Saw the customer today. They are a small integrator that fits out one assembly plant at a time and builds to order, about 60 vehicles a year. They can't carry large one-off charges before an order is signed.

They need a driverless battery vehicle that carries boxes between fixed conveyor stations: a belt-conveyor docking AGV with three belt lanes side by side. It follows magnetic floor tape in both directions and takes and gives boxes over one long side.

**Given by the plant**
- Station belts run 850 mm above the floor, lanes at 412 mm pitch. The vehicle stops 20 to 40 mm away.
- Boxes are 400 x 300 x 300 mm and travel lengthwise.
- Each station lane has an optical signal pair 576 mm above the floor, 103 mm either side of the lane's centre.
- Tape is 30 mm wide, with radio tags in the floor. Chargers are 24 V.
- Dry indoor concrete, level, with joints and dips up to 8 mm.

**What it must do**
- Carry 100 kg in all. Boxes get stacked two high, so any one lane may hold the whole 100 kg.
- Work each lane separately, and clear a box in 4 s.
- Travel at 35 m/min or more, and turn round in a 1.7 m aisle.
- Park in a bay of 1550 x 600 mm.
- Run six hours between charges.
- Weigh no more than 160 kg empty. Two people must be able to push it clear when it has stopped.
- Meet ISO 3691-4, since people walk the same aisles.

The plants have one fitter per shift. A failed lane or travel drive should be changed within an hour, with hand tools, on the spot.

Works cost should stay under €11,000, bought parts included.

# The design

**1. The worst load stands on an end lane**

Three lanes at 412 mm put the outer ones 412 mm from the middle. The hard cases are 100 kg there during a stop, 100 kg to be moved by one lane's belts, and an 8 mm dip under a driven wheel. I plan on 130 kg empty, so 230 kg laden.

**2. Lanes along the body, turning about the middle**

The lanes stand in a row in a cabinet of 1300 x 500 mm. A 50 mm bumper at each end makes 1400 mm.

One steered drive wheel with a fixed axle at the other end would save a motor. With that axle 510 mm from the middle, the far corner sweeps a circle of about 2.5 m, and the aisle is 1.7 m. Two driven wheels amidships turn the vehicle within √(1400² + 500²) = 1487 mm, and it runs both ways.

**3. Casters carry, wheels only drive**

If the drive wheels carried the load over sprung casters, an end-lane load would rock the body with 981 N x 0.412 m = 404 N·m. So four casters of fixed height stand at ±510 and ±172 mm, outside every lane's centre. In a braked stop the worst one carries about 0.8 kN. While 100 kg crosses the near belt pulleys at standstill, the load lies 35 mm outside the casters, and one of them carries 981 N x 0.90 x 1.10 + 146 N, about 1.1 kN. At the battery end, with the casters trailing inward, it is about 1.2 kN. A 100 kg caster takes only 981 N, so these are rated for 150 kg, or 1472 N. They stand 100 mm high and swing 73 mm out, within the 77 mm between swivel and wall.

Drive wheels fixed at caster height would hang free in an 8 mm dip. Each therefore sits on a swing arm with its pivot 171 mm from the axle and a coil spring 331 mm from the pivot. The spring gives 2.8 N/mm x 53 mm = 148 N. Leverage and the unit's own weight make that 345 N at the wheel. The arm swings 3.4° each way, which is 10 mm at the wheel, with 240 to 450 N on the tyre.

The arm is 7.9 mm plate with a turned boss, two bronze bushes and a 15.9 mm pin.

**4. Torque at each axis**

- **Travel:** 0.3 m/s² and 3% rolling drag on 230 kg need 137 N, or 5.1 N·m per wheel. A 200 W motor gives 0.64 N·m x 30 x 0.8 = 15 N·m. The tyre grips to 0.6 x 345 N x 0.075 m = 15.5 N·m, and to 10.8 N·m at the bottom of the swing. The gearbox's output bearings take 2000 N.
- **Yaw:** caster drag needs about 5 N·m per wheel, from the same motors. Swivelling the casters round from rest adds to that and must be tried.
- **Lane:** 981 N sliding at a friction of 0.25 on a 25.5 mm pulley radius needs 6.2 N·m. A 90 W motor gives 0.29 N·m x 36 x 0.7 = 7 N·m. The driver limits it to 10 N·m.

**5. One motor per lane**

One motor could move 100 kg wherever it stood, but separate lanes would then need three clutches on a shaft through every tray. One jam could stop all three, and no lane could be lifted out alone. Each lane gets its own gearmotor, hung under its tray.

Two toothed belts carry the box at ±124 mm, so both sides advance together. They slide on polyethylene strips. The guides leave 312 mm for a 300 mm box and open to 330 mm at the mouth. The far wall stands above the belts and stops the load. The door side is notched to 835 mm.

The lane shafts bend by about 0.4° at their ends, so they run in self-aligning bearings. The far blocks slide 3 mm each way to tension the belts.

**6. A light skin welded to a tube frame**

Rails, posts and cross tubes are 25.4 mm square steel tube. The skin is 1.2 mm sheet. At 2 mm its 3 m² would weigh about 18 kg more. A first sum of the pieces comes to 144 kg, so that would exceed the 160 kg limit.

The long walls are flat. Only the end pieces have rolled corners. They meet the walls over the corner posts and backing plates with a 1 mm gap, which takes up the corners' error before the seam is welded and ground.

**7. Stopping among people**

Each end has a laser scanner in a slot, a bumper, a stop button and a start button. Scanners, bumpers and stop buttons each go to a safety relay on two channels. The brakes give 2 x 8.5 N·m / 0.075 m = 227 N, which is 1.0 m/s² laden, and up to 1.3 with rolling drag.

With 100 kg on the leading lane, the rear casters lift at about 340 N·m / 160 kg·m = 2.1 m/s². This takes the stack's centre at 1.15 m and the vehicle's at 0.35 m, midway along. The batteries sit toward one end. When that end leads, their 26 kg x 9.81 x 0.325 m = 83 N·m comes off, and the figure falls to about 1.6 m/s². Brakes of 12 N·m a wheel would reach (320 N + 68 N) / 230 kg = 1.7 m/s² and could tip it. They could also skid a wheel in a full dip, where it grips to 10.8 N·m. So the brakes give 8.5 N·m a wheel, and the drivers' stopping ramp is limited to the same, which makes at most (227 N + 68 N) / 230 kg = 1.3 m/s². The laden stop must still be tested with that end leading.

From 40 m/min, with the drag left out, the stop takes 225 mm, plus 133 mm for 0.2 s of reaction. That makes 358 mm, or 372 mm if the empty vehicle weighs 144 kg, and the scanner's fast field reaches 400 mm past the bumper. The margin is thin for a guessed reaction time, so the laden stop must be measured and the field lengthened to suit.

**8. Energy, cables and cost**

Two 12 V, 40 Ah lead blocks store 960 Wh. Lithium would be lighter, but the mass limit can be met without it and it costs more. At an average of about 100 W, 80% of the charge lasts 7.7 h.

Motor current runs through a 50 A pole fuse, a 40 A breaker and two contactors. Battery wires are 6 mm², wheel-driver wires 2.5 mm² and lane-driver wires 1.5 mm². Drivers, relay and controller sit on one plate behind the side door. Cables run in slotted duct there and in bundles beyond it, and each swing arm's leads have a slack S-bend. There are no hoses.

**Making, at 60 a year**

No piece needs a die of its own.

- Frame tubes: S235, sawn, with vent or nut holes.
- Base plate, caster bridges and pivot forks: S235, laser cut. Bridges and forks are also bent.
- Skin, doors, trays and guides: DC01, laser cut; folds have an inside radius of about one thickness.
- Lane shafts: C45, turned, keyways milled, ground.
- Bearing blocks: 6061 bar, sawn and bored.
- Swing arms: S235 plate. The boss is reamed after welding, so distortion doesn't reach the bushes.
- Tag-reader carrier: acetal, laser cut. Wear strips: polyethylene, sawn.
- Bought: wheel drives with brake and encoder, lane gearmotors, casters, belts, pulleys, bearings, batteries, sensors, switchgear, latches, signs.

**Assembly and service**

1. Weld the frame, add both ends, then lay on the long walls. Grind and coat.
2. Fit bumpers, scanners, tape sensors, controls, tag reader, docking sensors and casters.
3. Fit the wired electrical plate, then the batteries.
4. Build and tension each lane on the bench. Lower it in and fix it with four M5 screws.
5. Bring in the drive units, the far one through a 670 mm wide hatch and the near one by the side door. Each hangs on one pin and one spring bolt.
6. Hang the doors. Screw on guides and hatch. Stick on the four signs.

To change a drive, pull two plugs, take off nut, cap, spring and upper buffer, unclip the pin and draw it. To change a lane, take off the guides beside it, free its motor lead at the lane driver and its two sensor plugs at the IO board, draw the leads out of the ducts, undo four screws and lift.

**Check against the brief**

- 850 mm belt height, 412 mm pitch, signal positions (576 mm up, 103 mm off centre), 24 V: met.
- Gap of 20 to 40 mm: the latch stands out only 9 mm; how closely the steering holds the gap is to be tried.
- Tape and tags: sensors 32 mm and reader 30 mm above the floor, to be checked against their reading ranges.
- 100 kg on any lane: with all four casters down, one sees up to about 1.2 kN against its 1472 N rating during the transfer. If its neighbour hangs over a dip it takes about 1.3 kN, or 1.4 kN at 144 kg empty, so the weighing must confirm these casters or they go up a size. Lane torque is 7 against 6.2 N·m; the friction value is to be tested. The braked stop with the load at the battery end reaches at most 1.3 m/s² by calculation, against about 1.6, and is to be tested.
- Separate lanes: met. Clearing a box: met by calculation, 540 mm at 222 mm/s plus ramps, about 3 s.
- Speed: met, 40 m/min against 35.
- Aisle: the body turns within 1487 mm of the 1700 mm. But the scanners' field, 150 mm past each bumper, spans 1700 mm along the middle alone, so walls would stop the turn; a shorter field for turning, and a turning speed slow enough for it, must be worked out from the stopping distance.
- Bay: met, 1400 x 511 mm over latch and screw heads, in 1550 x 600 mm.
- 8 mm dips: met at the driven wheels, 10 mm each way. Casters crossing the joints: to be tested.
- Six hours: to be tested. Blocks aged to 80% of their capacity give 7.7 h x 0.8 = 6.1 h, so if the average draw exceeds the guessed 100 W, larger ones are needed.
- 160 kg: to be weighed. The budget is 130 kg, but a first sum of the pieces comes to 144 kg.
- Pushing by hand: each brake has a release lever; the effort is to be tested.
- ISO 3691-4: to be assessed and tested.
- One-hour changes: to be tested.
- €11,000: not costed. Lead batteries, plain casters and die-free sheet work serve it.

Weak spots, all still open:
- Four casters of fixed height don't all touch a twisted floor, so the body can rock during a transfer. The buyer must be asked how flat the floor is at the stations, and the belts' height error worked out from that.
- Empty, a sideways push at belt height tips the vehicle at an estimated 275 N, which one person can reach. A cabinet that filled the 600 mm bay would put the casters only 44 mm further out, for 275 N x 216 / 172 = 345 N, so each long side has a no-pushing sign and each end a sign that marks it as the place to push; the ISO 3691-4 assessment has to show whether that is enough.
- At standstill the scanners are muted, and only the bumpers guard. In the docking creep, up to 0.05 m/s, a field 400 mm wide stays live to 50 mm past the leading bumper; the stop takes 10 mm for 0.2 s of reaction and 1 mm of braking. The field's outline has to be tried at the stations and in the parking bay, which leaves 75 mm at each end, so that neither trips it.

design.py (build123d, millimetres) builds the pieces and their assembly, and ends with product, the parts list, where each made piece names the folder of its shop programs. Its other words: bodies: what moves as one, the first standing still; joins: how the copies of a body hold; joints: a tree, each at 0 in the pose drawn; stops: copies that meet at the end of a range; couples: gears, screws, belts and cables; rolls: how it runs on the floor; springs: their two ends; cables: drawn only; order: each copy with the way it comes from, and how far; show: about six seconds of the product at work; along: threaded on before the wire is fixed; slings: cloth or cord fast to two bodies; carries: the load of its use; yearly: how many are made in a year; spec: the ratings, loads, sizes and flows of such a product; drives: what moves each axis; tools: tool points with their payload. Part 1 of 4:

FILE: design.py
"""Three-lane timing-belt docking AGV, 1400 x 500 x 875, 100 kg. X along the body, -Y the door and transfer side, -X the control end."""

import math
from functools import cache

from build123d import *


SKIN, SHEET, DECK, BASE, HEAVY, THICK, PLATE = 1.21, 1.9, 2.28, 2.66, 3.42, 6.35, 7.94
TUBE, TUBE_WALL, TUBE_R, VENT_D, VENT_IN = 25.4, 1.6, 3, 3.5, 40
CLEAR = {3: 3.4, 4: 4.5, 5: 5.5, 6: 6.6, 8: 9, 10: 11}
PITCH = {3: 0.5, 4: 0.7, 5: 0.8, 6: 1, 8: 1.25, 10: 1.5}
CLINCH, RIVET_NUT_D = {3: 4.2, 4: 5.4, 5: 6.4, 6: 8.7}, 7  # holes for self-clinching nuts and for M5 rivet nuts
FIT, LEAD_IN, SINK_D = 0.04, 0.5, 7.5
BEARING_SLIP, JOURNAL_PRESS = 0.015, 0.01  # ISO 286 H7 round a bearing, and k5 inside it
SUNK = (SINK_D - 2.24 * 3) / 2  # how far an ISO 10642 M3 head lies under the face

# ---- Cabinet
LENGTH, WIDTH, HEIGHT, DOCK_Z = 1400, 500, 875, 850
BUMPER_OUT, BUMPER_H, BUMPER_Z = 50, 25, 47.5
HALF_L, HALF_W = LENGTH / 2 - BUMPER_OUT, WIDTH / 2
INSIDE_W, SEAM_X = HALF_W - SKIN, 556
SEAM_GAP, SEAM_LAP, END_PLAY = 1, 12, 3  # a seam's root gap, a panel's lap on what backs it, and the base plate's room inside an end panel's corners
HEM_Z, CORNER_R, CAP_W = 30, 25, 25
SLOT_DEPTH, SLOT_Z0, SLOT_Z1 = 66, 89, 137
SLOT_HOLE_D, SLOT_HOLE_Y, SLOT_HOLE_Z = 12, 234, 116
NOTCH_Z, TAB_W, LENS_PLAY, GLUE_LINE = 835, 50, 0.3, 0.1
LANE_PITCH = 412
LANE_X = (-LANE_PITCH, 0, LANE_PITCH)
DIVIDER_X = (-LANE_PITCH / 2, LANE_PITCH / 2)
WINDOW_W, WINDOW_H, WINDOW_Z, WINDOW_OFF = 15, 29, 576, 103
WINDOW_SCREW_OFF, WINDOW_SCREW_PITCH = 21, 20
WINDOWS = [(x + side * WINDOW_OFF, side) for x in LANE_X for side in (-1, 1)]
CLIPS = [(-578, 274), (-578, 622), (600, 274), (600, 367), (600, 602)]
CLIP_OFF, CLIP_BORE, CLIP_T, FLANGE_T = 16, 15, 1.5, 2.5  # harness clips behind the wall's small holes
LAMP_Z, LAMP_T, LAMP_RUN, LENS_DEPTH, LENS_EAR, LED_T = 185, 5, 56, 7, 8, 3
BUTTON_Y, BUTTON_Z, BUTTON_HOLE = 176, 729, 22.5  # IEC 60947-5-1 mounting hole for 22 mm buttons
RECESS_OD, RECESS_WALL, RECESS_DEPTH = 73.025, 2.5, 26
RECESS_D = RECESS_OD - 2 * RECESS_WALL
GAUGE_Z, GAUGE_W, GAUGE_H, GAUGE_RIM = 788, 64, 35, 3
SPEAKER_Z, SPEAKER_PITCH, SPEAKER_HOLE, SPEAKER_RING = 708, 54, 3.5, 8
PORT_Z, PORT_D = 639, 20
STATUS_W, STATUS_H, STATUS_Z = 34, 16, 70
ANTENNA_Z, ANTENNA_D, ANTENNA_H, ANTENNA_BACK, STUD_HOLE = 729, 54, 20, 16, 16.5  # on the far end
BUMPER_SCREW_Y, BUMPER_LEAD_Y, BUMPER_SLEEVE = (-180, -60, 60, 180), 120, 6
HATCH_W, HATCH_TOP, HATCH_R, HATCH_GAP, HATCH_LAP, HATCH_SCREW_X = 670, 310, 6, 1, 18, (-315, -105, 105, 315)  # the far wall's hatch to the drive, open down to the hem
SIDE_SIGN_D, SIDE_SIGN_Z, END_SIGN, END_SIGN_Z, SIGN_T = 120, 720, (200, 50), 575, 0.3  # they forbid pushing on the long sides and ask for it on the ends

# ---- Doors
SIDE_DOOR_W, SIDE_DOOR_H, SIDE_DOOR_Z = 994, 298, 371
END_DOOR_W, END_DOOR_H, END_DOOR_Z = 400, 290, 369
DOOR_GAP, LATCH_IN, LATCH_W, LATCH_H, LATCH_T = 1.5, 46, 30, 88, 6
LOCK_D, LOCK_DOWN, KEYHOLE, HANDLE_RIVET_D, HANDLE_T = 12, 47, (7, 1.6), 6, 2.5
DOOR_DEPTH, HINGE_IN, HINGE_BACK, HINGE_D = 22, 20, 12, 5
HINGE_BUSH_D, HINGE_BUSH_L, HINGE_BUSH_FLANGE, THRUST_T, DOOR_LIFT = 8, 8, 12, 2, 2  # a door rests on its lower bush, with play for the welded sills under the upper one
SILL_LEG, SILL_DEPTH, JAMB_LEG, JAMB_LIP, JAMB_L = 20, 22, 20, 16, 140
SILL_SHORT = 1  # a sill's ends stand back from the opening's sides
SILL_TAIL = SEAM_X - TUBE / 2 - SIDE_DOOR_W / 2 + SILL_SHORT  # the side door's sills run on past its hinges to the corner post
SPINDLE_UP, SPINDLE_AF, LATCH_BOSS, LATCH_SCREWS, CAM_REACH, CAM_W = 24, 8, 19, (0, -30), 41, 18
HINGE_GRIP, HINGE_HEAD, HINGE_HEAD_L, HINGE_TAIL, HINGE_GROOVE = SKIN + HINGE_BUSH_L + 0.8, 9, 2, 3, 0.8
UPPER_HINGE_GRIP = SKIN + HINGE_BUSH_L + DOOR_LIFT + 1.4  # its clip also goes on where the sills stand wide
CHECKED_SWING, CHECK_Z, CHECK_W, CHECK_T, CHECK_BACK, CAM_PLAY = 100, 548, 20, 1.2, 36, 0.5  # the doors' check straps and the latches' play

# ---- Frame and casters
DECK_Z, TRAY_Z = HEM_Z + DECK, 781
FRAME_TOP = TRAY_Z - SHEET
RAIL_Y, BASE_RAIL_Z, TOP_RAIL_L, PANEL_POST_Y = INSIDE_W - TUBE / 2, DECK_Z + TUBE / 2, 1200, 80
BRIDGE_X, BRIDGE_END, BRIDGE_LIP, BRIDGE_WINDOW, BRIDGE_SLOT = 430, 580, 28, (100, 230), (300, 30)
CASTER_X, CASTER_Y, CASTER_H, CASTER_D, CASTER_W, CASTER_CROWN, CASTER_TRAIL, CASTER_ROOM = 510, 172, 100, 75, 32, 3, 35, 76
CASTER_HOLES, CASTER_PLATE = (74, 45), (92, 64, 3)
STRAP_AT = (30, 0)

# ---- Scanner, tape sensor and tag reader
SCANNER_W, SCANNER_IN, SCANNER_Z, SCANNER_BASE_H, SCANNER_HOOD_H = 50, 32, 52, 40, 40
SCANNER_SCREW_Y, SCANNER_TAP = 18, 8
TAPE_L, TAPE_W, TAPE_H, TAPE_SCREW_Y = 180, 46, 17, 70
SADDLE_W, SADDLE_Y, SADDLE_FOOT, SADDLE_SCREW_Y = 48, 97, 126, 114
READER_X, READER_W, READER_L, READER_H, READER_EAR_T, READER_SCREW_Y = 325, 64, 80, 24, 4.6, 50
READER_FREE, CARRIER_T, CARRIER_LAP, CARRIER_SCREW_IN = 38, 3, 18, 8  # no metal lies within READER_FREE of the reader
READER_WINDOW = (READER_W + 2 * READER_FREE, READER_L + 2 * READER_FREE)
CARRIER = (READER_WINDOW[0] + CARRIER_LAP, READER_WINDOW[1] + 2 * CARRIER_LAP)

# ---- Travel drive, measured from the axle of the unit on +Y
WHEEL_D, WHEEL_W, TRACK, WHEEL_DISH, WHEEL_WEB, WHEEL_PILOT_L = 150, 40, 390, 114, 8, 2
AXLE_Z, GEARBOX_RATIO, MOTOR_RPM, M_PER_MIN = WHEEL_D / 2, 30, 3000, 40
OUTPUT_D, WHEEL_PCD, OUTPUT_T, OUTPUT_Y = 63, 50, 12, 203  # output flange to ISO 9409-1-50-4-M6
GEARBOX_SQUARE, GEARBOX_FLANGE_T, GEARBOX_PILOT, GEARBOX_PCD = 80, 16, 70, 90
MOTOR_SQUARE, GEARBOX_L, MOTOR_L, BRAKE_L, ENCODER_L, SOCKET_UP = 60, 62, 75, 36, 22, 38
RELEASE_UP, RELEASE_L, RELEASE_SWING = 34, 45, 40  # the brake's hand release
ARM_Y = OUTPUT_Y - GEARBOX_L + GEARBOX_FLANGE_T
WHEEL_WELL = (-135, 105, 58, RAIL_Y - TUBE / 2)  # its ends, and its inner and outer edge

# ---- Suspension. The cabinet stands on four fixed casters; each drive wheel hangs on a swing arm, which a spring on its tail presses down
PIVOT_D, PIVOT_R, PIVOT_Z, BOSS_D, BOSS_L, BOSS_COLLAR_D, BOSS_COLLAR_L = 16, 20, 60, 28, 90, 34, 16
BUSH_D, BUSH_L, BUSH_FLANGE, BUSH_FLANGE_T, BUSH_PRESS = 20, 15, 26, 2, 0.06
FORK_GAP, FORK_W, JIG_PIN_D, JIG_PIN_Y, PIN_HEAD_D, PIN_HEAD_L, PIN_TAIL = BOSS_L + 2 * BUSH_FLANGE_T + 0.6, 44, 6, 25, 22, 4, 6
PIN_D, PIN_GRIP, PIN_GROOVE = PIVOT_D - 0.1, FORK_GAP + 2 * HEAVY + 0.6, 1.5
PIVOT_X, PIVOT_Y = DIVIDER_X[0] + TUBE / 2 + FORK_W / 2, ARM_Y + PLATE + BOSS_COLLAR_L - BOSS_L / 2
SWING, ARM_CORNER_R, ARM_TAIL_R = 3.4, 12, 12
SPRING_X, SPRING_IN, SPRING_D, SPRING_WIRE, SPRING_COILS, SPRING_FREE, SPRING_L = 160, 26, 34, 3, 10, 128, 75
SEAT_W, SEAT_D, SEAT_DEPTH, SEAT_SLOT, SPRING_CAP_D, SPRING_CAP_T, SPIGOT_D = 46, 35, 3, 16, 38, 4, 26
GUIDE_BOLT_L, BOLT_HOLE, BUFFER_D, BUFFER_H, STOP_WASHER_T = 200, 10.5, 25, 20, 2
NUT_H, JACK_NUT_H = {3: 2.4, 4: 3.2, 5: 4.7, 6: 5.2, 10: 8.4}, 2.5
STOP_GAP = round((SPRING_X + BUFFER_D / 2 - PIVOT_X) * math.tan(math.radians(SWING)), 1)
LOW_BUFFER_Z = DECK_Z + NUT_H[10] + STOP_WASHER_T
SEAT_Z = LOW_BUFFER_Z + BUFFER_H + STOP_GAP
SPRING_Z, SPIGOT_L = SEAT_Z + PLATE - SEAT_DEPTH, SPRING_L - STOP_GAP - BUFFER_H

# ---- Lanes, measured from a lane's centre
SHAFT_Y, SHAFT_Z, SHAFT_D = 207.5, 822, 15
BELT_X, BELT_W, DRIVE_BELT_X, DRIVE_BELT_W = 124, 25, -93, 16
PULLEY = (32, 50.1, 54, 28)  # ISO 17396 T5: teeth, outside, flange, hub
SMALL_PULLEY = (24, 37, 42, 28)  # ISO 17396 AT5
PULLEY_FLANGE_T, PULLEY_HUB_L, BELT_PLAY = 1.2, 14, 1
KEY = (5, 20, 3, 2.3)  # DIN 6885 A: width, length, depth in shaft, in hub
BELT_T, DRIVE_BELT_T = DOCK_Z - SHAFT_Z - PULLEY[1] / 2, 1.5
CHEEK_X, TRAY_L, TRAY_LIP_X, TRAY_SCREW_X = 181, 488, 205, 153
LANE_BEARING, END_FLOAT = (12, 32, 14, 17.5), 1  # ISO 15 size 2201, self-aligning, and a shaft's play between the cheeks
BLOCK_T, BLOCK_H, BLOCK_NOSE, BLOCK_TAIL, BLOCK_BORE, BLOCK_SCREWS, TAKE_UP = 14.287, 44.45, 22, 75, 26, (40, 62), 3
FIXED_BLOCK_L, FIXED_BLOCK_SCREWS = 66, (-26, 26)
JACK_T, JACK_W, JACK_H, JACK_Y, JACK_SCREW_Z, JACK_SCREW_L = 15.875, 12.7, 36, 120, 11, 25
STRIP_W, STRIP_T, STRIP_L, STRIP_SCREW_Y = 24, 6, 280, (-120, -40, 40, 120)
RAIL_TOP = DOCK_Z - BELT_T - STRIP_T
RAIL_WEB_X, RAIL_WEB_L, RAIL_FOOT_X, RAIL_SCREW, SKI_Y, SKI_L, SKI_ANGLE = 139, 270, 161, (152, 70), 142, 27, 15
LANE_CENTRES, LANE_TILT, LANE_RATIO = 135, 30, 36
LANE_MOTOR_Y, LANE_MOTOR_Z = -SHAFT_Y + LANE_CENTRES * math.sin(math.radians(LANE_TILT)), SHAFT_Z - LANE_CENTRES * math.cos(math.radians(LANE_TILT))
LANE_MOTOR_X, LANE_MOTOR_D, LANE_MOTOR_L, LANE_PILOT, LANE_PCD = DRIVE_BELT_X + 31, 62, 185, 40, 52
MOUNT_R, LUG_W, LUG_OFF, LUG_SCREWS, MOTOR_TAKE_UP = 36, 28, -58, (-50, -10), 4
TRAY_BEAM_Y, TRAY_BEAM_Z, TRAY_BEAM_L, LUG_HORN_R, LUG_HORN_Y = -100, FRAME_TOP - TUBE / 2, 2 * CHEEK_X, 4, 19
SENSOR_T, SENSOR_L, SENSOR_H, SENSOR_PITCH, SENSOR_HOLE_Z = 11, 31, 20, 25.4, 4
STAND_X, STAND_Y, STAND_L, STAND_H, STAND_R, STAND_FOOT, STAND_SCREW_X, STAND_SCREW_Y, SENSOR_Z = 91, 142, 68, 45, 14, 22, 12, 20, 807
GROMMET_X, GROMMET_OFF, GROMMET_HOLE = 97, -62, 9
GUIDE_W, GUIDE_L, GUIDE_TOP, GUIDE_H, GUIDE_TAPER, GUIDE_TAPER_L = 100, 492, HEIGHT - 2.2, 35, 9, 45
END_GUIDE_BACK, GUIDE_SLOT_X, GUIDE_SLOT_PITCH, GUIDE_SLOT_L = 5, 12, 112, 13
GUIDE_SLOT_Y = [k * GUIDE_SLOT_PITCH for k in range(-2, 3)]
GUIDE_RELIEF = 0.8  # slit between a guide's folded sides

# ---- Battery and electrical plate
BATTERY_W, BATTERY_L, BATTERY_H, BATTERY_X, BATTERY_WALL_H = 166, 197, 170, -325, 40
BATTERY_Z, BATTERY_Y, TERMINAL_X, TERMINAL_Y = DECK_Z + SKIN, BATTERY_L / 2, 62, 76
ROD_Y, ROD_L, CLAMP_W, CLAMP_H, POLE_CAP_H = 211, 200, 40, 14, 12
PANEL_X, PANEL_L, PANEL_H, PANEL_LIP, PANEL_SCREW_Y = 120, 690, 290, 15, 122
DUCT_W, DUCT_H, DUCT_WALL, DUCT_PITCH, DUCT_SLOT, DUCT_SLOTS, DUCT_SCREW_X = 50, 60, 1.5, 15, 9, 21, (-270, 0, 270)
UPPER_DUCT_Z, UPPER_DUCT_SLOTS = 600, 32
DIN_Y, DIN_L, DIN_SCREW_X = 96, 630, (-270, 0, 270)  # 26 or more is free between the duct and every terminal or plug that faces it
DIN_W, DIN_H = 35, 7.5  # EN 60715 rail, 35 x 7.5
SWITCHGEAR = {"Main breaker": (-292.5, 36, 82, 72), "Contactor": (-247.5, 44, 78, 86), "Safety relay": (-150, 45, 84, 118), "Speed monitor": (-105, 44, 84, 118),
              "Converter": (-45, 70, 90, 58), "Terminal block": (20, 58, 56, 58), "Fuse block": (65, 30, 70, 58), "Charge diode": (112.5, 36, 90, 58),
              "Sound module": (157.5, 36, 90, 58), "Lane driver": (202.5, 22.5, 90, 102)}  # place, width, height, depth
DEVICE_PITCH = 45
DRIVER_SIZE, DRIVER_AT = (112, 80, 40), [(-255, -DIN_Y), (-135, -DIN_Y)]
CONTROLLER_SIZE, CONTROLLER_AT, COAX_AT = (130, 80, 58), (0, -DIN_Y), (45, 40)
EAR_IN, EAR_T, PLUG_OUT, PLUG_W = 5, 3, 5, 11
DRIVER_PLUGS, CONTROLLER_PLUGS = ((-30, 0, 15, 30), (-30, -15)), (range(-45, 31, DUCT_PITCH), (0,))  # on the upper and the lower face
BOARD_T, BOARD_R, STANDOFF_L, STANDOFF_D, BOARD_HOLE_IN = 1.6, 2, 8, 4.2, 5
IO_BOARD, IO_BOARD_AT = (200, 100), (225, -85)


# ======== Features that many pieces share

def at(origin, z=(0, 0, 1), x=None):
    """The place whose Z, and X if given, point these ways."""
    return Location(Plane(origin, x_dir=x, z_dir=z))


def grid(dx, dy, x=0, y=0):
    """The four corners of a rectangle about x, y."""
    return [(x + i * dx / 2, y + j * dy / 2) for i in (-1, 1) for j in (-1, 1)]


def bolt_circle(pcd, x=0, y=0):
    return grid(pcd / math.sqrt(2), pcd / math.sqrt(2), x, y)


def holes(plane, spots, d, depth=12):
    """Round holes that reach so deep to each side of the plane."""
    with BuildSketch(plane) as s:
        with Locations(*spots):
            Circle(d / 2)
    extrude(s.sketch, amount=depth, both=True, mode=Mode.SUBTRACT)


def slots(plane, spots, length, d, angle=0, depth=12):
    with BuildSketch(plane) as s:
        with Locations(*spots):
            SlotOverall(length, d, rotation=angle)
    extrude(s.sketch, amount=depth, both=True, mode=Mode.SUBTRACT)


def windows(plane, spots, w, h, r=0, depth=12):
    with BuildSketch(plane) as s:
        with Locations(*spots):
            RectangleRounded(w, h, r) if r else Rectangle(w, h)
    extrude(s.sketch, amount=depth, both=True, mode=Mode.SUBTRACT)


def folded(plane, line, t, r=None):
    """The section of a folded sheet: one face follows the line, the metal lies to its left, r is the inside radius."""
    r, face = r or t, [Vector(p) for p in line]
    lefts = [Vector(a.Y - b.Y, b.X - a.X).normalized() for a, b in zip(face, face[1:])]
    back = [p + (a + b) * (t / (1 + a.dot(b))) for p, a, b in zip(face, lefts[:1] + lefts, lefts + lefts[-1:])]
    with BuildSketch(plane) as s:
        Polygon(*face, *back[::-1], align=None)
        for p, q, a, b in zip(face[1:], back[1:], lefts, lefts[1:]):
            for corner, radius in zip((p, q) if a.cross(b).Z < 0 else (q, p), (r, r + t)):
                fillet(s.vertices().sort_by_distance(corner)[0], radius)
    return s.sketch


def inset(corners, by):
    """The corners of an anticlockwise outline, each side moved in by its own amount."""
    points = [Vector(p) for p in corners]
    lefts = [Vector(a.Y - b.Y, b.X - a.X).normalized() for a, b in zip(points, points[1:] + points[:1])]
    moved = []
    for k, p in enumerate(points):
        a, b = lefts[k - 1], lefts[k]
        moved.append(p + Vector(by[k - 1] * b.Y - by[k] * a.Y, by[k] * a.X - by[k - 1] * b.X) / a.cross(b).Z)
    return moved


def pan(corners, height, t, relief=0, plain=()):
    """A floor on z = 0 with its sides folded up. corners: the outside, anticlockwise; plain: the sides left without a fold."""
    floor = inset(corners, [0 if k in plain else 2 * t for k in range(len(corners))])
    with BuildSketch() as s:
        Polygon(*floor, align=None)
    extrude(s.sketch, amount=t)
    for k, (a, b) in enumerate(zip(floor, floor[1:] + floor[:1])):
        if k not in plain:
            way = (b - a).normalized()
            across = Plane(b - way * relief, x_dir=(way.Y, -way.X, 0), z_dir=-way)
            extrude(folded(across, [(-t, 0), (2 * t, 0), (2 * t, height)], t), amount=(b - a).length - 2 * relief, dir=-way)


def oblong(w, h):
    return [(-w / 2, -h / 2), (w / 2, -h / 2), (w / 2, h / 2), (-w / 2, h / 2)]


def turned(profile, mode=Mode.ADD):
    """Revolves the outline (diameter, z) about Z; a third number chamfers that corner."""
    with BuildSketch(Plane.XZ) as s:
        Polygon(*[(p[0] / 2, p[1]) for p in profile], align=None)
        for d, z, size in (p for p in profile if len(p) == 3):
            chamfer(s.vertices().sort_by_distance((d / 2, z, 0))[0], size)
    revolve(s.sketch, Axis.Z, mode=mode)


def wrapped(circles, plane=Plane.XY):
    """The outline of a band drawn tight round circles (x, y, r), taken anticlockwise."""
    with BuildSketch(plane) as s:
        touch = []
        for (x0, y0, r0), (x1, y1, r1) in zip(circles, circles[1:] + circles[:1]):
            out = math.atan2(y1 - y0, x1 - x0) - math.acos((r0 - r1) / math.hypot(x1 - x0, y1 - y0))
            touch.append([(x + r * math.cos(out), y + r * math.sin(out)) for x, y, r in ((x0, y0, r0), (x1, y1, r1))])
        with BuildLine():
            for k, (x, y, r) in enumerate(circles):
                line = Line(*touch[k - 1])
                TangentArc(touch[k - 1][1], touch[k][0], tangent=line % 1)
        make_face()
    return s.sketch


def key_seat(d, z, key):
    """A closed keyway on the +X side of a shaft along Z."""
    slots(Plane.YZ.offset(d / 2), [(0, z)], key[1], key[0], 90, key[2])


def keyed_bore(d, key, depth=60):
    """A bore along Z with its keyway on +X."""
    holes(Plane.XY, [(0, 0)], d, depth)
    windows(Plane.XY, [((d / 2 + key[3]) / 2, 0)], d / 2 + key[3], key[0], depth=depth)


def set_screw_hole(z, hub_d):
    """An M5 hole from the +Y side into the bore."""
    holes(Plane.XZ.offset(-hub_d / 2), [(0, z)], 5, hub_d / 2)


FOOT = (Align.CENTER, Align.CENTER, Align.MIN)
HUNG = (Align.CENTER, Align.CENTER, Align.MAX)


# ======== Cabinet skin. An end's pieces are measured from its outer face, X inward
# Each end's panel, skirt, slot liner, floor and cap are welded on the bench. Both ends are pushed up to the laser-cut base plate, and the flat long walls are laid on from the sides,
# so no size of the welded frame has to match the skin's. At the four upright seams both edges lap 9 on a corner post, and the gap takes up the rolled corners' error.
# The seams are welded full and ground flush, so the finished skin shows none; the beads are left off

SPEAKER_SCREWS = grid(SPEAKER_PITCH, SPEAKER_PITCH, 0, SPEAKER_Z)
WALL_L, RETURN_L, SKIRT_TOP = 2 * SEAM_X - SEAM_GAP, HALF_L - SEAM_X - SEAM_GAP / 2, SLOT_Z1 + SKIN
NOTCH = (LANE_PITCH - TAB_W, 2 * (HEIGHT - NOTCH_Z), 2)


def end_band(bottom, top):
    """The skin round an end, with two rolled corners. Its returns spring to the frame's width under a hand clamp."""
    plan = [(RETURN_L, HALF_W), (0, HALF_W), (0, -HALF_W), (RETURN_L, -HALF_W)]
    extrude(folded(Plane.XY.offset(bottom), plan, SKIN, CORNER_R - SKIN), amount=top - bottom)


def make_end_skirt():
    """Under the scanner's slot, with a leg behind the slot on each side, on which the end panel stands."""
    with BuildPart() as p:
        end_band(HEM_Z, SKIRT_TOP)
        windows(Plane.XZ, [(0, SKIRT_TOP)], 2 * (SLOT_DEPTH + SKIN), 2 * (SKIRT_TOP - SLOT_Z0 + SKIN), depth=HALF_W)
        windows(Plane.YZ, [(0, STATUS_Z)], STATUS_W, STATUS_H)
        holes(Plane.YZ, [(y, BUMPER_Z) for y in BUMPER_SCREW_Y], CLEAR[5])
        holes(Plane.YZ, [(BUMPER_LEAD_Y, BUMPER_Z)], 8)
    return p.part


def end_panel(k):
    """The control end (-1) or the far end (1), above the scanner's slot."""
    near = Plane.XZ.offset(-k * HALF_W)
    with BuildPart() as p:
        end_band(SKIRT_TOP, HEIGHT)
        windows(Plane.XZ, [(0, HEIGHT)], 2 * CAP_W, 2 * SKIN, depth=HALF_W)
        windows(Plane.XY.offset(LAMP_Z + LENS_PLAY - GLUE_LINE), [(0, -HALF_W), (0, HALF_W)], 2 * LAMP_RUN, 2 * LAMP_RUN, depth=LAMP_T / 2 + LENS_PLAY)
        windows(near, [(HALF_L - LANE_PITCH, HEIGHT)], *NOTCH)
        holes(near, [(HALF_L - k * x, z) for x, z in CLIPS if k * x > 0], CLEAR[3])
        holes(Plane.YZ, [(BUTTON_Y, BUTTON_Z)], RECESS_D)
        holes(Plane.YZ, [(-BUTTON_Y, BUTTON_Z)], BUTTON_HOLE)
    return p.part


def make_control_end():
    with BuildPart() as p:
        add(end_panel(-1))
        windows(Plane.YZ, [(0, END_DOOR_Z)], END_DOOR_W, END_DOOR_H)
        windows(Plane.YZ, [(0, GAUGE_Z)], GAUGE_W - 2 * GAUGE_RIM + 0.4, GAUGE_H - 2 * GAUGE_RIM + 0.4)
        holes(Plane.YZ, [(0, PORT_Z)], STUD_HOLE)
        holes(Plane.YZ, SPEAKER_SCREWS, CLEAR[3])
        with BuildSketch(Plane.YZ):
            with Locations((0, SPEAKER_Z)):
                Circle(SPEAKER_HOLE / 2)
                for ring in (1, 2, 3):
                    with PolarLocations(ring * SPEAKER_RING, 6 * ring):
                        Circle(SPEAKER_HOLE / 2)
        extrude(amount=SKIN, mode=Mode.SUBTRACT)
    return p.part


def make_far_end():
    with BuildPart() as p:
        add(end_panel(1))
        holes(Plane.YZ, [(0, ANTENNA_Z)], STUD_HOLE)
    return p.part


def long_wall():
    """X and Y are the vehicle's X and Z."""
    with Locations((0, (HEM_Z + HEIGHT) / 2)):
        Box(WALL_L, HEIGHT - HEM_Z, SKIN, align=FOOT)


def make_near_wall():
    with BuildPart() as p:
        long_wall()
        windows(Plane.XY, [(x, HEIGHT) for x in LANE_X], *NOTCH)
        windows(Plane.XY, [(0, SIDE_DOOR_Z)], SIDE_DOOR_W, SIDE_DOOR_H)
        windows(Plane.XY, [(x, WINDOW_Z) for x, _ in WINDOWS], WINDOW_W, WINDOW_H)
        holes(Plane.XY, [(x - side * WINDOW_SCREW_OFF, WINDOW_Z + k * WINDOW_SCREW_PITCH / 2) for x, side in WINDOWS for k in (-1, 1)], CLEAR[3])
    return p.part


def make_far_wall():
    with BuildPart() as p:
        long_wall()
        windows(Plane.XY, [(0, 0)], HATCH_W, 2 * HATCH_TOP, HATCH_R)
    return p.part


def make_seam_strip():
    """Backs a seam below the caster bridge, where there is no post."""
    with BuildPart() as p:
        Box(2 * SEAM_LAP + SEAM_GAP, CASTER_H - END_PLAY - HEM_Z, SKIN, align=(Align.CENTER, Align.MIN, Align.MIN))
    return p.part


HATCH_SCREWS = [[(x, z) for x in HATCH_SCREW_X] for z in (HATCH_TOP - HATCH_LAP / 2, BASE_RAIL_Z)]


def make_hatch_cover():
    """Lies flush in the far wall, on its strip and on the base rail. The far wheel, or its whole drive unit, comes out behind it."""
    with BuildPart() as p:
        with BuildSketch():
            with Locations((0, HEM_Z)):
                RectangleRounded(HATCH_W - 2 * HATCH_GAP, HATCH_TOP - HATCH_GAP - HEM_Z, HATCH_R - HATCH_GAP, align=(Align.CENTER, Align.MIN))
        extrude(amount=SKIN)
        holes(Plane.XY, HATCH_SCREWS[0] + HATCH_SCREWS[1], CLEAR[6])  # M5, with play for the welded frame
    return p.part


def make_hatch_strip():
    """Welded behind the hatch's upper edge, which is y = 0."""
    with BuildPart() as p:
        Box(HATCH_W + 2 * HATCH_LAP, 2 * HATCH_LAP, SKIN, align=FOOT)
        holes(Plane.XY, [(x, -HATCH_LAP / 2) for x in HATCH_SCREW_X], CLINCH[5])
    return p.part


def doubler_height(t):
    """From the skin's top edge down onto the top rail's rounded corner."""
    return round(HEIGHT - FRAME_TOP + TUBE_R - math.sqrt(TUBE_R ** 2 - (TUBE_R - t) ** 2) - 0.05, 1)


def make_stop_plate():
    """Doubles the far wall above the frame, where a load may run against it, and backs both its seams there."""
    with BuildPart() as p:
        Box(2 * (SEAM_X + SEAM_LAP), doubler_height(SHEET), SHEET, align=(Align.CENTER, Align.MAX, Align.MIN))
    return p.part


def make_notch_plate():
    """Doubles the door side above the frame, round the lanes' notches, and backs both its seams there."""
    with BuildPart() as p:
        Box(2 * (HALF_L - CAP_W - END_PLAY), doubler_height(SKIN), SKIN, align=(Align.CENTER, Align.MAX, Align.MIN))
        windows(Plane.XY, [(x, 0) for x in LANE_X], *NOTCH)
    return p.part


def end_plan():
    """The cabinet's outline, from one end. Liner, floor and cap have it too: they lie on the skin's cut edges, and their corner welds are ground flush."""
    with BuildSketch() as s:
        RectangleRounded(2 * HALF_L, WIDTH, CORNER_R, align=(Align.MIN, Align.CENTER))
    return s.sketch


def make_slot_liner():
    """Roof and back of the scanner's slot."""
    with BuildPart() as p:
        extrude(folded(Plane.XZ, [(0, SLOT_Z1), (SLOT_DEPTH, SLOT_Z1), (SLOT_DEPTH, SLOT_Z0 - SKIN / 2)], SKIN), amount=HALF_W, both=True)
        extrude(end_plan(), amount=HEIGHT, mode=Mode.INTERSECT)
        holes(Plane.YZ.offset(SLOT_DEPTH), [(y, SLOT_HOLE_Z) for y in (-SLOT_HOLE_Y, SLOT_HOLE_Y)], SLOT_HOLE_D)
    return p.part


def end_strip(width):
    """A strip that covers the skin's end, with its top on z = 0."""
    extrude(end_plan(), amount=-SKIN)
    split(bisect_by=Plane.YZ.offset(width), keep=Keep.BOTTOM)


def make_slot_floor():
    with BuildPart() as p:
        end_strip(SLOT_DEPTH)
        windows(Plane.XY, [(SCANNER_IN, 0)], SCANNER_W + END_PLAY, SCANNER_W + END_PLAY, 2)
    return p.part


def make_top_cap():
    with BuildPart() as p:
        end_strip(CAP_W)
    return p.part


def make_recess_ring():
    with BuildPart() as p:
        turned([(RECESS_D, 0), (RECESS_OD, 0), (RECESS_OD, RECESS_DEPTH - SKIN), (RECESS_D, RECESS_DEPTH - SKIN)])
    return p.part


def make_recess_floor():
    with BuildPart() as p:
        Cylinder(RECESS_OD / 2, SHEET, align=FOOT)
        Hole(BUTTON_HOLE / 2)
    return p.part


def corner_band(depth0, depth1, run):
    """A band round the corner at the origin, between these depths under the skin's face."""
    line = [(depth0, run), (depth0, depth0), (run, depth0)]
    return folded(Plane.XY, line, depth1 - depth0, CORNER_R - depth1)


def make_lamp_lens():
    with BuildPart() as p:
        extrude(corner_band(0, LENS_DEPTH, LAMP_RUN + LENS_EAR), amount=LAMP_T / 2, both=True)
        end, ear = LAMP_RUN - 0.2, LAMP_RUN + LENS_EAR
        with BuildSketch():
            Polygon((end - SKIN, 0), (ear, 0), (ear, SKIN), (end, SKIN), align=None)
            Polygon((0, end - SKIN), (SKIN, end), (SKIN, ear), (0, ear), align=None)
        extrude(amount=LAMP_T, both=True, mode=Mode.SUBTRACT)
    return p.part


# ======== Doors, lying on their outer face: X from hinge to latch, -Y up, Z inward

def door(width, height, stud_x):
    w, h = width - 2 * DOOR_GAP, height - 2 * DOOR_GAP
    with BuildPart() as p:
        pan(oblong(w, h), DOOR_DEPTH, SKIN)
        holes(Plane.XZ, [(HINGE_IN - w / 2, HINGE_BACK)], HINGE_D, h)
        holes(Plane.XZ.offset(h / 2), [(stud_x, HINGE_BACK)], 5)
        holes(Plane.XY, [(width / 2 - LATCH_IN, -SPINDLE_UP)], LATCH_BOSS + 0.5)
        holes(Plane.XY, [(width / 2 - LATCH_IN, -up) for up in LATCH_SCREWS], CLEAR[4])
    return p.part


def make_side_door():
    return door(SIDE_DOOR_W, SIDE_DOOR_H, DIVIDER_X[0])


def make_end_door():
    return door(END_DOOR_W, END_DOOR_H, 0)


def sill(width, tail=0):
    """Origin at its middle. Either end takes the hinge, so one piece serves above and below."""
    with BuildPart() as p:
        extrude(folded(Plane.YZ, [(0, SKIN + SILL_DEPTH), (0, SKIN), (SILL_LEG, SKIN)], SHEET), amount=(width + tail) / 2 - SILL_SHORT, both=True)
        holes(Plane.XZ, [(k * ((width - tail) / 2 - DOOR_GAP - HINGE_IN), HINGE_BACK) for k in (-1, 1)], HINGE_BUSH_D)
    return p.part


def make_side_sill():
    return sill(SIDE_DOOR_W, SILL_TAIL)


def make_end_sill():
    """With a tongue, on which the upper one holds the door's check strap."""
    with BuildPart() as p:
        add(sill(END_DOOR_W))
        with BuildSketch(Plane.XZ):
            with Locations((0, CHECK_BACK - CHECK_W / 2)):
                SlotCenterToCenter(CHECK_W, CHECK_W, rotation=90)
        extrude(amount=-SHEET)
        holes(Plane.XZ, [(0, CHECK_BACK)], 5)
    return p.part


def make_door_jamb():
    with BuildPart() as p:
        extrude(folded(Plane.XZ, [(-JAMB_LIP, DOOR_DEPTH), (0, DOOR_DEPTH), (0, SKIN), (JAMB_LEG, SKIN)], SHEET), amount=JAMB_L / 2, both=True)
    return p.part


def hinge_pin(grip):  # groove for a DIN 6799 size 4 clip
    d, groove = HINGE_D - FIT, -grip - HINGE_GROOVE
    with BuildPart() as p:
        turned([(0, HINGE_HEAD_L), (HINGE_HEAD, HINGE_HEAD_L), (HINGE_HEAD, 0), (d, 0), (d, -grip), (4, -grip), (4, groove), (d, groove),
                (d, -grip - HINGE_TAIL, LEAD_IN), (0, -grip - HINGE_TAIL)])
    return p.part


def make_hinge_pin():
    return hinge_pin(HINGE_GRIP)


def make_upper_hinge_pin():
    return hinge_pin(UPPER_HINGE_GRIP)


def make_latch_cam():
    with BuildPart() as p:
        extrude(wrapped([(0, 0, CAM_W / 2), (CAM_REACH - 7, 0, 7)]), amount=HEAVY)
        windows(Plane.XY, [(0, 0)], SPINDLE_AF + 0.2, SPINDLE_AF + 0.2)
    return p.part


# ======== Frame

def tube(length, wall=TUBE_WALL, r=TUBE_R):
    with BuildSketch() as s:
        RectangleRounded(TUBE, TUBE, r)
        RectangleRounded(TUBE - 2 * wall, TUBE - 2 * wall, r - wall, mode=Mode.SUBTRACT)
    extrude(s.sketch, amount=length / 2, both=True)


def vent(length):
    """Lets the air out of a tube that is welded shut."""
    holes(Plane.YZ.offset(-TUBE / 2), [(0, length / 2 - VENT_IN)], VENT_D, 4)


BASE_RAIL_L, CROSS_TUBE_L = 2 * BRIDGE_X, 2 * RAIL_Y - TUBE
CORNER_POST_L, PANEL_POST_L = FRAME_TOP - TUBE - CASTER_H - HEAVY, FRAME_TOP - 2 * TUBE - DECK_Z
PANEL_POST_Z = DECK_Z + TUBE + PANEL_POST_L / 2
TOP_RAIL_NUTS = [x + k * TRAY_SCREW_X for x in LANE_X for k in (-1, 1)]
PANEL_POST_NUTS = [z - PANEL_POST_Z for z in (SIDE_DOOR_Z - PANEL_SCREW_Y, SIDE_DOOR_Z + PANEL_SCREW_Y, UPPER_DUCT_Z, CHECK_Z)]


def plain_tube(length):
    with BuildPart() as p:
        tube(length)
        vent(length)
    return p.part


def make_base_rail():
    """The far one's holes take the hatch's rivet nuts; the near one's are its vents."""
    with BuildPart() as p:
        tube(BASE_RAIL_L)
        holes(Plane.YZ.offset(TUBE / 2), [(0, z) for z in HATCH_SCREW_X], RIVET_NUT_D, 4)
    return p.part


def make_cross_tube():
    return plain_tube(CROSS_TUBE_L)


def make_corner_post():
    return plain_tube(CORNER_POST_L)


def make_top_rail():
    with BuildPart() as p:
        tube(TOP_RAIL_L)
        holes(Plane.YZ.offset(TUBE / 2), [(0, z) for z in TOP_RAIL_NUTS], RIVET_NUT_D, 4)
    return p.part


def make_panel_post():
    with BuildPart() as p:
        tube(PANEL_POST_L)
        holes(Plane.YZ.offset(TUBE / 2), [(0, z) for z in PANEL_POST_NUTS], RIVET_NUT_D, 4)
    return p.part


def both_ends(spots):
    """The spots, and the same turned half round the vehicle's middle."""
    return [(k * x, k * y) for k in (1, -1) for x, y in spots]


GUIDE_BOLTS, RODS = [(SPRING_X, k * (ARM_Y - SPRING_IN)) for k in (1, -1)], [(BATTERY_X, k * ROD_Y) for k in (-1, 1)]
SADDLE_SCREWS = both_ends([(SCANNER_IN - HALF_L, k * SADDLE_SCREW_Y) for k in (-1, 1)])
READER_SCREWS, CARRIER_SCREWS = both_ends([(0, READER_SCREW_Y)]), grid(CARRIER[0] - 2 * CARRIER_SCREW_IN, CARRIER[1] - 2 * CARRIER_SCREW_IN)


def make_base_plate():
    x0, x1, y0, y1 = WHEEL_WELL
    with BuildPart() as p:
        with BuildSketch():
            RectangleRounded(2 * (HALF_L - SKIN), 2 * (INSIDE_W - END_PLAY), CORNER_R)
            Rectangle(2 * CASTER_X, 2 * INSIDE_W)
        extrude(amount=DECK)
        windows(Plane.XY, [((x0 + x1) / 2, k * (y0 + y1) / 2) for k in (-1, 1)], x1 - x0, y1 - y0, 10)
        windows(Plane.XY, grid(2 * CASTER_X, 2 * (CASTER_Y + CASTER_ROOM)), 2 * CASTER_ROOM, 4 * CASTER_ROOM, 40)
        windows(Plane.XY, both_ends([(HALF_L, 0)]), 2 * (SCANNER_IN + SCANNER_W / 2 + 3), 2 * SADDLE_Y + 4, 5)
        windows(Plane.XY, [(READER_X, 0)], *READER_WINDOW, 10)
        holes(Plane.XY, GUIDE_BOLTS, BOLT_HOLE)
        holes(Plane.XY, [(PIVOT_X, i * PIVOT_Y + j * JIG_PIN_Y) for i in (-1, 1) for j in (-1, 1)], JIG_PIN_D)
        holes(Plane.XY, SADDLE_SCREWS + [STRAP_AT], CLINCH[5])
        holes(Plane.XY, [(READER_X + x, y) for x, y in CARRIER_SCREWS], CLINCH[4])
        holes(Plane.XY, RODS, CLEAR[6])
        windows(Plane.XY, [(BATTERY_X, k * BATTERY_Y) for k in (-1, 1)], BATTERY_W - 30, BATTERY_L - 30, 15)
    return p.part


def make_reader_carrier():
    """Closes the tag reader's window from below, and lets its field through."""
    with BuildPart() as p:
        with BuildSketch():
            RectangleRounded(*CARRIER, CARRIER_SCREW_IN)
        extrude(amount=-CARRIER_T)
        holes(Plane.XY, READER_SCREWS + CARRIER_SCREWS, CLEAR[4])
    return p.part


BRIDGE_TOP = CASTER_H + HEAVY


def make_caster_bridge():
    """A web on the base plate, and a shelf for two casters and the corner posts over them. A lip stiffens the shelf's outer edge; the seam strips pass its ends."""
    edge = BRIDGE_END - BRIDGE_X
    with BuildPart() as p:
        extrude(folded(Plane.XZ, [(edge, BRIDGE_TOP - BRIDGE_LIP), (edge, BRIDGE_TOP), (0, BRIDGE_TOP), (0, DECK_Z)], HEAVY), amount=INSIDE_W, both=True)
        windows(Plane.XY.offset(CASTER_H), [(edge, k * INSIDE_W) for k in (-1, 1)], 5 * HEAVY, 2 * END_PLAY, depth=BRIDGE_LIP)
        windows(Plane.XY.offset(BRIDGE_TOP), [(CASTER_X - BRIDGE_X, 0)], *BRIDGE_WINDOW, 15)
        slots(Plane.YZ, [(0, 60)], *BRIDGE_SLOT)
        holes(Plane.XY.offset(BRIDGE_TOP), [s for y in (-CASTER_Y, CASTER_Y) for s in grid(*CASTER_HOLES, CASTER_X - BRIDGE_X, y)], CLINCH[6])
    return p.part


def make_sensor_saddle():  # not magnetic, so that the tape sensor reads true
    low, high = HEM_Z - BASE, SCANNER_Z - BASE
    half = [(SADDLE_Y - BASE, high), (SADDLE_Y - BASE, low), (SADDLE_FOOT, low)]
    with BuildPart() as p:
        extrude(folded(Plane.YZ, [(-y, z) for y, z in half[::-1]] + half, BASE), amount=SADDLE_W / 2, both=True)
        with Locations(*[at((0, k * SCANNER_SCREW_Y, high), (0, 0, -1)) for k in (-1, 1)]):
            CounterSinkHole(CLEAR[3] / 2, SINK_D / 2, counter_sink_angle=90)
        holes(Plane.XY.offset(SCANNER_Z), both_ends([(0, TAPE_SCREW_Y)]), CLEAR[4])
        holes(Plane.XY.offset(HEM_Z), both_ends([(0, SADDLE_SCREW_Y)]), CLEAR[5])
    return p.part


def make_battery_tray():
    with BuildPart() as p:
        pan(oblong(BATTERY_W + 4 * SKIN, 2 * BATTERY_L + 4 * SKIN), BATTERY_WALL_H, SKIN)
    return p.part


def make_battery_clamp():
    with BuildPart() as p:
        pan(oblong(CLAMP_W, 2 * (ROD_Y + 10)), CLAMP_H, SHEET, plain=(0, 2))
        holes(Plane.XY, both_ends([(0, ROD_Y)]), CLEAR[6])
    return p.part


def board_holes(size, x=0, y=0):
    return [(x + i * (size[0] / 2 - BOARD_HOLE_IN), y + j * (size[1] / 2 - BOARD_HOLE_IN)) for i in (-1, 0, 1) for j in (-1, 1)]


def ear_holes(size, x=0, y=0):
    return [(x + k * (size[0] / 2 - EAR_IN), y) for k in (-1, 1)]


STANDOFFS = board_holes(IO_BOARD, *IO_BOARD_AT)
CASE_SCREWS = [s for spot in DRIVER_AT for s in ear_holes(DRIVER_SIZE, *spot)] + ear_holes(CONTROLLER_SIZE, *CONTROLLER_AT)
DIN_SCREWS, DUCT_SCREWS = [(x, DIN_Y) for x in DIN_SCREW_X], [(x, 0) for x in DUCT_SCREW_X]
PANEL_SCREWS, PLATE_NUTS = grid(LANE_PITCH, 2 * PANEL_SCREW_Y, -PANEL_X), CASE_SCREWS + DIN_SCREWS + DUCT_SCREWS


def make_electrical_plate():
    with BuildPart() as p:
        pan(oblong(PANEL_L, PANEL_H), PANEL_LIP, SHEET, plain=(1, 3))
        holes(Plane.XY, PANEL_SCREWS, CLEAR[6])  # M5, with play for the welded frame
        holes(Plane.XY, PLATE_NUTS, CLINCH[4])
        holes(Plane.XY, STANDOFFS, STANDOFF_D)
    return p.part


def make_io_board():
    with BuildPart() as p:
        with BuildSketch():
            RectangleRounded(*IO_BOARD, BOARD_R)
        extrude(amount=BOARD_T)
        holes(Plane.XY, board_holes(IO_BOARD), 3.2)
    return p.part


# ======== Travel drive

def make_swing_arm():
    """Origin on the axle, Y up. Either face may lie inward, so one plate serves both sides."""
    pivot, tail = (PIVOT_X, PIVOT_Z - AXLE_Z, PIVOT_R), (SPRING_X + SEAT_W / 2 - ARM_TAIL_R / 2, SEAT_Z + PLATE / 2 - AXLE_Z, ARM_TAIL_R)
    low_left, high_left, low_right, high_right = ((x, y, ARM_CORNER_R) for x, y in bolt_circle(GEARBOX_PCD))
    with BuildPart() as p:
        extrude(wrapped([pivot, low_left, low_right, tail, high_right, high_left]), amount=PLATE)
        holes(Plane.XY, [(0, 0)], GEARBOX_PILOT)
        holes(Plane.XY, bolt_circle(GEARBOX_PCD), CLEAR[6])
        holes(Plane.XY, [pivot[:2]], BOSS_D)
    return p.part


def make_spring_seat():
    """Origin on the spring's axis; its +Y edge is welded to the arm's tail. The slot lets the arm slide off the guide bolt."""
    with BuildPart() as p:
        with BuildSketch() as s:
            with Locations((0, SPRING_IN)):
                Rectangle(SEAT_W, SPRING_IN + SEAT_W / 2, align=(Align.CENTER, Align.MAX))
            fillet(s.vertices().group_by(Axis.Y)[0], 8)
        extrude(amount=PLATE)
        slots(Plane.XY, [(0, -SEAT_W / 2)], SEAT_W + SEAT_SLOT, SEAT_SLOT, 90)
        holes(Plane.XY.offset(PLATE), [(0, 0)], SEAT_D, SEAT_DEPTH)
    return p.part


def make_wheel_spring():
    return ring(SPRING_D - 2 * SPRING_WIRE, SPRING_D, SPRING_L)


def make_spring_cap():
    """It lies on the spring at z = 0; its spigot guides the spring and backs the upper buffer."""
    with BuildPart() as p:
        turned([(BOLT_HOLE, -SPIGOT_L, LEAD_IN), (SPIGOT_D, -SPIGOT_L, 1), (SPIGOT_D, 0), (SPRING_CAP_D, 0), (SPRING_CAP_D, SPRING_CAP_T, LEAD_IN), (BOLT_HOLE, SPRING_CAP_T, LEAD_IN)])
    return p.part


def sleeve(bore, d, length, lead_in=LEAD_IN):
    with BuildPart() as p:
        turned([(bore, 0, lead_in), (d, 0, lead_in), (d, length, lead_in), (bore, length, lead_in)])
    return p.part


def make_pivot_boss():
    """Its collar stops on the swing arm, at z = 0."""
    d, end = BOSS_D - FIT, BOSS_L - BOSS_COLLAR_L
    with BuildPart() as p:
        turned([(BUSH_D, -BOSS_COLLAR_L, LEAD_IN), (BOSS_COLLAR_D, -BOSS_COLLAR_L, LEAD_IN), (BOSS_COLLAR_D, 0), (d, 0), (d, end, LEAD_IN), (BUSH_D, end, LEAD_IN)])
    return p.part


def make_pivot_bush():
    d = BUSH_D + BUSH_PRESS
    with BuildPart() as p:
        turned([(PIVOT_D, -BUSH_L, 0.3), (d, -BUSH_L, LEAD_IN), (d, 0), (BUSH_FLANGE, 0), (BUSH_FLANGE, BUSH_FLANGE_T, 0.3), (PIVOT_D, BUSH_FLANGE_T, LEAD_IN)])
    return p.part


def make_pivot_fork():
    """Stands against the cross tube. Both forks are welded on two jig pins each, with one bar through their four eyes."""
    half, up = FORK_GAP / 2 + HEAVY, PIVOT_Z - DECK_Z
    with BuildPart() as p:
        extrude(folded(Plane.YZ, [(-half, up + FORK_W), (-half, 0), (half, 0), (half, up + FORK_W)], HEAVY), amount=FORK_W / 2, both=True)
        with BuildSketch(Plane.XZ):
            SlotCenterToCenter(2 * up, FORK_W, rotation=90)
        extrude(amount=half, both=True, mode=Mode.INTERSECT)
        holes(Plane.XZ, [(0, up)], PIVOT_D, half)
        holes(Plane.XY, both_ends([(0, JIG_PIN_Y)]), JIG_PIN_D)
    return p.part


def make_pivot_pin():  # groove for a DIN 6799 size 12 clip
    d, groove, end = PIN_D, PIN_GRIP + PIN_GROOVE, PIN_GRIP + PIN_TAIL
    with BuildPart() as p:
        turned([(0, -PIN_HEAD_L), (PIN_HEAD_D, -PIN_HEAD_L, LEAD_IN), (PIN_HEAD_D, 0), (d, 0), (d, PIN_GRIP), (12, PIN_GRIP), (12, groove), (d, groove), (d, end, 1), (0, end)])
    return p.part


# ======== Lanes

TRAY_TOP = GUIDE_TOP - SKIN

TRAY_SCREWS, RAIL_SCREWS = grid(2 * TRAY_SCREW_X, 2 * RAIL_Y), grid(2 * RAIL_SCREW[0], 2 * RAIL_SCREW[1])
STAND_SCREWS = [(STAND_X - STAND_SCREW_X, y + k * STAND_SCREW_Y) for y in (-STAND_Y, STAND_Y) for k in (-1, 1)]
GUIDE_SCREWS = [(k * (LANE_PITCH / 2 - GUIDE_SLOT_X), y) for k in (-1, 1) for y in GUIDE_SLOT_Y]
GROMMETS = [(GROMMET_X, y + GROMMET_OFF) for y in (-STAND_Y, STAND_Y)]


def make_lane_tray():
    """Floor, both cheeks and their lips in one piece; the floor's top is z = 0."""
    top, up = TRAY_TOP - TRAY_Z, SHAFT_Z - TRAY_Z
    half = [(CHEEK_X + SHEET, -SHEET), (CHEEK_X + SHEET, top - SHEET), (TRAY_LIP_X, top - SHEET)]
    with BuildPart() as p:
        extrude(folded(Plane.XZ, [(-x, z) for x, z in half[::-1]] + half, SHEET), amount=TRAY_L / 2, both=True)
        holes(Plane.XY, TRAY_SCREWS, CLEAR[6])  # M5, with play for the welded frame
        holes(Plane.XY, RAIL_SCREWS + STAND_SCREWS, CLINCH[4])
        holes(Plane.XY, GROMMETS, GROMMET_HOLE)
        windows(Plane.XY, [(DRIVE_BELT_X, -SHAFT_Y + up * math.tan(math.radians(LANE_TILT)))], DRIVE_BELT_W + 8, 56, 4)
        holes(Plane.YZ, [(k * SHAFT_Y, up) for k in (-1, 1)], BLOCK_BORE, TRAY_LIP_X)
        holes(Plane.YZ, [(y - SHAFT_Y, up) for y in FIXED_BLOCK_SCREWS], CLEAR[5], TRAY_LIP_X)
        holes(Plane.YZ, [(SHAFT_Y - y, up) for y in BLOCK_SCREWS], CLINCH[4], TRAY_LIP_X)
        holes(Plane.YZ, [(JACK_Y, up + k * JACK_SCREW_Z) for k in (-1, 1)], CLEAR[4], TRAY_LIP_X)
        holes(Plane.XY.offset(top), GUIDE_SCREWS, CLINCH[4])
    return p.part


def guide(corners, slot_x, plain=()):
    """Lying on its top face."""
    with BuildPart() as p:
        pan(corners, GUIDE_H, SKIN, GUIDE_RELIEF, plain)
        slots(Plane.XY, [(x, y) for x in slot_x for y in GUIDE_SLOT_Y], GUIDE_SLOT_L, CLEAR[4])
    return p.part


GUIDE_SIDE = [(GUIDE_W / 2 - GUIDE_TAPER, -GUIDE_L / 2), (GUIDE_W / 2, GUIDE_TAPER_L - GUIDE_L / 2), (GUIDE_W / 2, GUIDE_L / 2 - GUIDE_TAPER_L), (GUIDE_W / 2 - GUIDE_TAPER, GUIDE_L / 2)]


def make_middle_guide():
    return guide(both_ends(GUIDE_SIDE), (-GUIDE_SLOT_X, GUIDE_SLOT_X))


def make_end_guide():
    return guide(GUIDE_SIDE + [(-END_GUIDE_BACK, GUIDE_L / 2), (-END_GUIDE_BACK, -GUIDE_L / 2)], (GUIDE_SLOT_X,), plain=(4,))


SHAFT_END = CHEEK_X - END_FLOAT / 2
JOURNAL_X = SHAFT_END - LANE_BEARING[2]


def lane_shaft(pulleys):
    d, journal = SHAFT_D - FIT, LANE_BEARING[0] + JOURNAL_PRESS
    half = [(d, JOURNAL_X), (journal, JOURNAL_X), (journal, SHAFT_END, LEAD_IN), (0, SHAFT_END)]
    with BuildPart() as p:
        turned([(row[0], -row[1], *row[2:]) for row in half[::-1]] + half)
        for z in pulleys:
            key_seat(SHAFT_D, z, KEY)
    return p.part


def make_drive_shaft():
    return lane_shaft((-BELT_X, BELT_X, DRIVE_BELT_X))


def make_idler_shaft():
    return lane_shaft((-BELT_X, BELT_X))


def lane_block(nose, tail):
    """The face on the cheek is z = 0, the shaft is on Z and the tail points along X. The bearing slides in it, up to the cheek."""
    seat = LANE_BEARING[1] + BEARING_SLIP
    with BuildPart() as p:
        with Locations(((tail - nose) / 2, 0)):
            Box(nose + tail, BLOCK_H, BLOCK_T, align=HUNG)
        with Locations(at((0, 0, -BLOCK_T), (0, 0, -1))):
            CounterSinkHole(seat / 2, seat / 2 + LEAD_IN, counter_sink_angle=90)
    return p.part


def make_bearing_block():
    with BuildPart() as p:
        add(lane_block(FIXED_BLOCK_L / 2, FIXED_BLOCK_L / 2))
        holes(Plane.XY, [(x, 0) for x in FIXED_BLOCK_SCREWS], 5, BLOCK_T)
    return p.part


def make_take_up_block():
    with BuildPart() as p:
        add(lane_block(BLOCK_NOSE, BLOCK_TAIL))
        slots(Plane.XY, [(x, 0) for x in BLOCK_SCREWS], CLEAR[4] + 2 * TAKE_UP, CLEAR[4], depth=BLOCK_T)
    return p.part


def make_tensioner():
    """The face on the cheek is z = 0; the jack screw runs along X."""
    with BuildPart() as p:
        Box(JACK_W, JACK_H, JACK_T, align=HUNG)
        holes(Plane.YZ, [(0, -JACK_T / 2)], 5)
        holes(Plane.XY, both_ends([(0, JACK_SCREW_Z)]), 4, JACK_T)
    return p.part


def make_belt_rail():
    """Origin on the tray under the belt's middle; web and foot lie toward +X."""
    top, web, edge = RAIL_TOP - TRAY_Z, RAIL_WEB_X - BELT_X, -STRIP_W / 2
    tip = (SKI_Y + SKI_L * math.cos(math.radians(SKI_ANGLE)), top - SKI_L * math.sin(math.radians(SKI_ANGLE)))
    with BuildPart() as p:
        extrude(folded(Plane.XZ, [(edge, top - SHEET), (web, top - SHEET), (web, 0), (RAIL_FOOT_X - BELT_X, 0)], SHEET), amount=RAIL_WEB_L / 2, both=True)
        extrude(folded(Plane.YZ.offset(edge), [tip, (SKI_Y, top), (-SKI_Y, top), (-tip[0], tip[1])], SHEET), amount=STRIP_W - 1, dir=(1, 0, 0))
        holes(Plane.XY.offset(top), [(0, y) for y in STRIP_SCREW_Y], CLINCH[3])
        holes(Plane.XY, [(RAIL_SCREW[0] - BELT_X, k * RAIL_SCREW[1]) for k in (-1, 1)], CLEAR[4])
    return p.part


def make_wear_strip():
    with BuildPart() as p:
        with BuildSketch(Plane.YZ):
            Trapezoid(STRIP_L, STRIP_T, 45, align=(Align.CENTER, Align.MIN))
        extrude(amount=STRIP_W / 2, both=True)
        with Locations(*[(0, y, STRIP_T) for y in STRIP_SCREW_Y]):
            CounterSinkHole(CLEAR[3] / 2, SINK_D / 2, counter_sink_angle=90)
    return p.part


def make_motor_plate():
    """The motor's face is z = 0 and X points along the belt; the slots set the belt's tension."""
    first, last = LUG_SCREWS
    with BuildPart() as p:
        extrude(wrapped([(0, 0, MOUNT_R), (first - MOTOR_TAKE_UP, LUG_OFF, LUG_W / 2), (last + MOTOR_TAKE_UP, LUG_OFF, LUG_W / 2)]), amount=THICK, dir=(0, 0, -1))
        holes(Plane.XY, [(0, 0)], LANE_PILOT + 0.3)
        holes(Plane.XY, bolt_circle(LANE_PCD), CLEAR[5])
        slots(Plane.XY, [(x, LUG_OFF) for x in LUG_SCREWS], CLEAR[8] + 2 * MOTOR_TAKE_UP, CLEAR[8])
    return p.part


def make_tray_beam():
    """Welded under a tray from cheek to cheek; it carries the lane's motor."""
    with BuildPart() as p:
        tube(TRAY_BEAM_L)
    return p.part


def make_motor_lug():
    """Origin on the tray beam's axis, Y up; its forked end straddles the beam."""
    motor = Vector(LANE_MOTOR_Y - TRAY_BEAM_Y, LANE_MOTOR_Z - TRAY_BEAM_Z)
    screws = [tuple(motor + Vector(x, LUG_OFF).rotate(Axis.Z, 90 + LANE_TILT))[:2] for x in LUG_SCREWS]
    with BuildPart() as p:
        extrude(wrapped([(*screws[0], LUG_W / 2), (LUG_HORN_Y, 0, LUG_HORN_R), (-LUG_HORN_Y, 0, LUG_HORN_R)]), amount=PLATE, dir=(0, 0, -1))
        windows(Plane.XY, [(0, 0)], TUBE + 0.2, TUBE)
        holes(Plane.XY, screws, 8)
    return p.part


def make_sensor_stand():
    with BuildPart() as p:
        extrude(folded(Plane.XZ, [(-STAND_FOOT, 0), (SHEET, 0), (SHEET, STAND_H)], SHEET), amount=STAND_L / 2, both=True)
        fillet(p.edges().filter_by(Axis.X).group_by(Axis.Z)[-1], STAND_R)
        slots(Plane.XY, [(-STAND_SCREW_X, 0)], 2 * STAND_SCREW_Y + 10, CLEAR[4], 90)
        holes(Plane.YZ, [(k * SENSOR_PITCH / 2, SENSOR_Z + SENSOR_HOLE_Z - TRAY_Z) for k in (-1, 1)], CLINCH[3])
    return p.part


WINDOW_SENSOR_BACK = SENSOR_H + 0.3
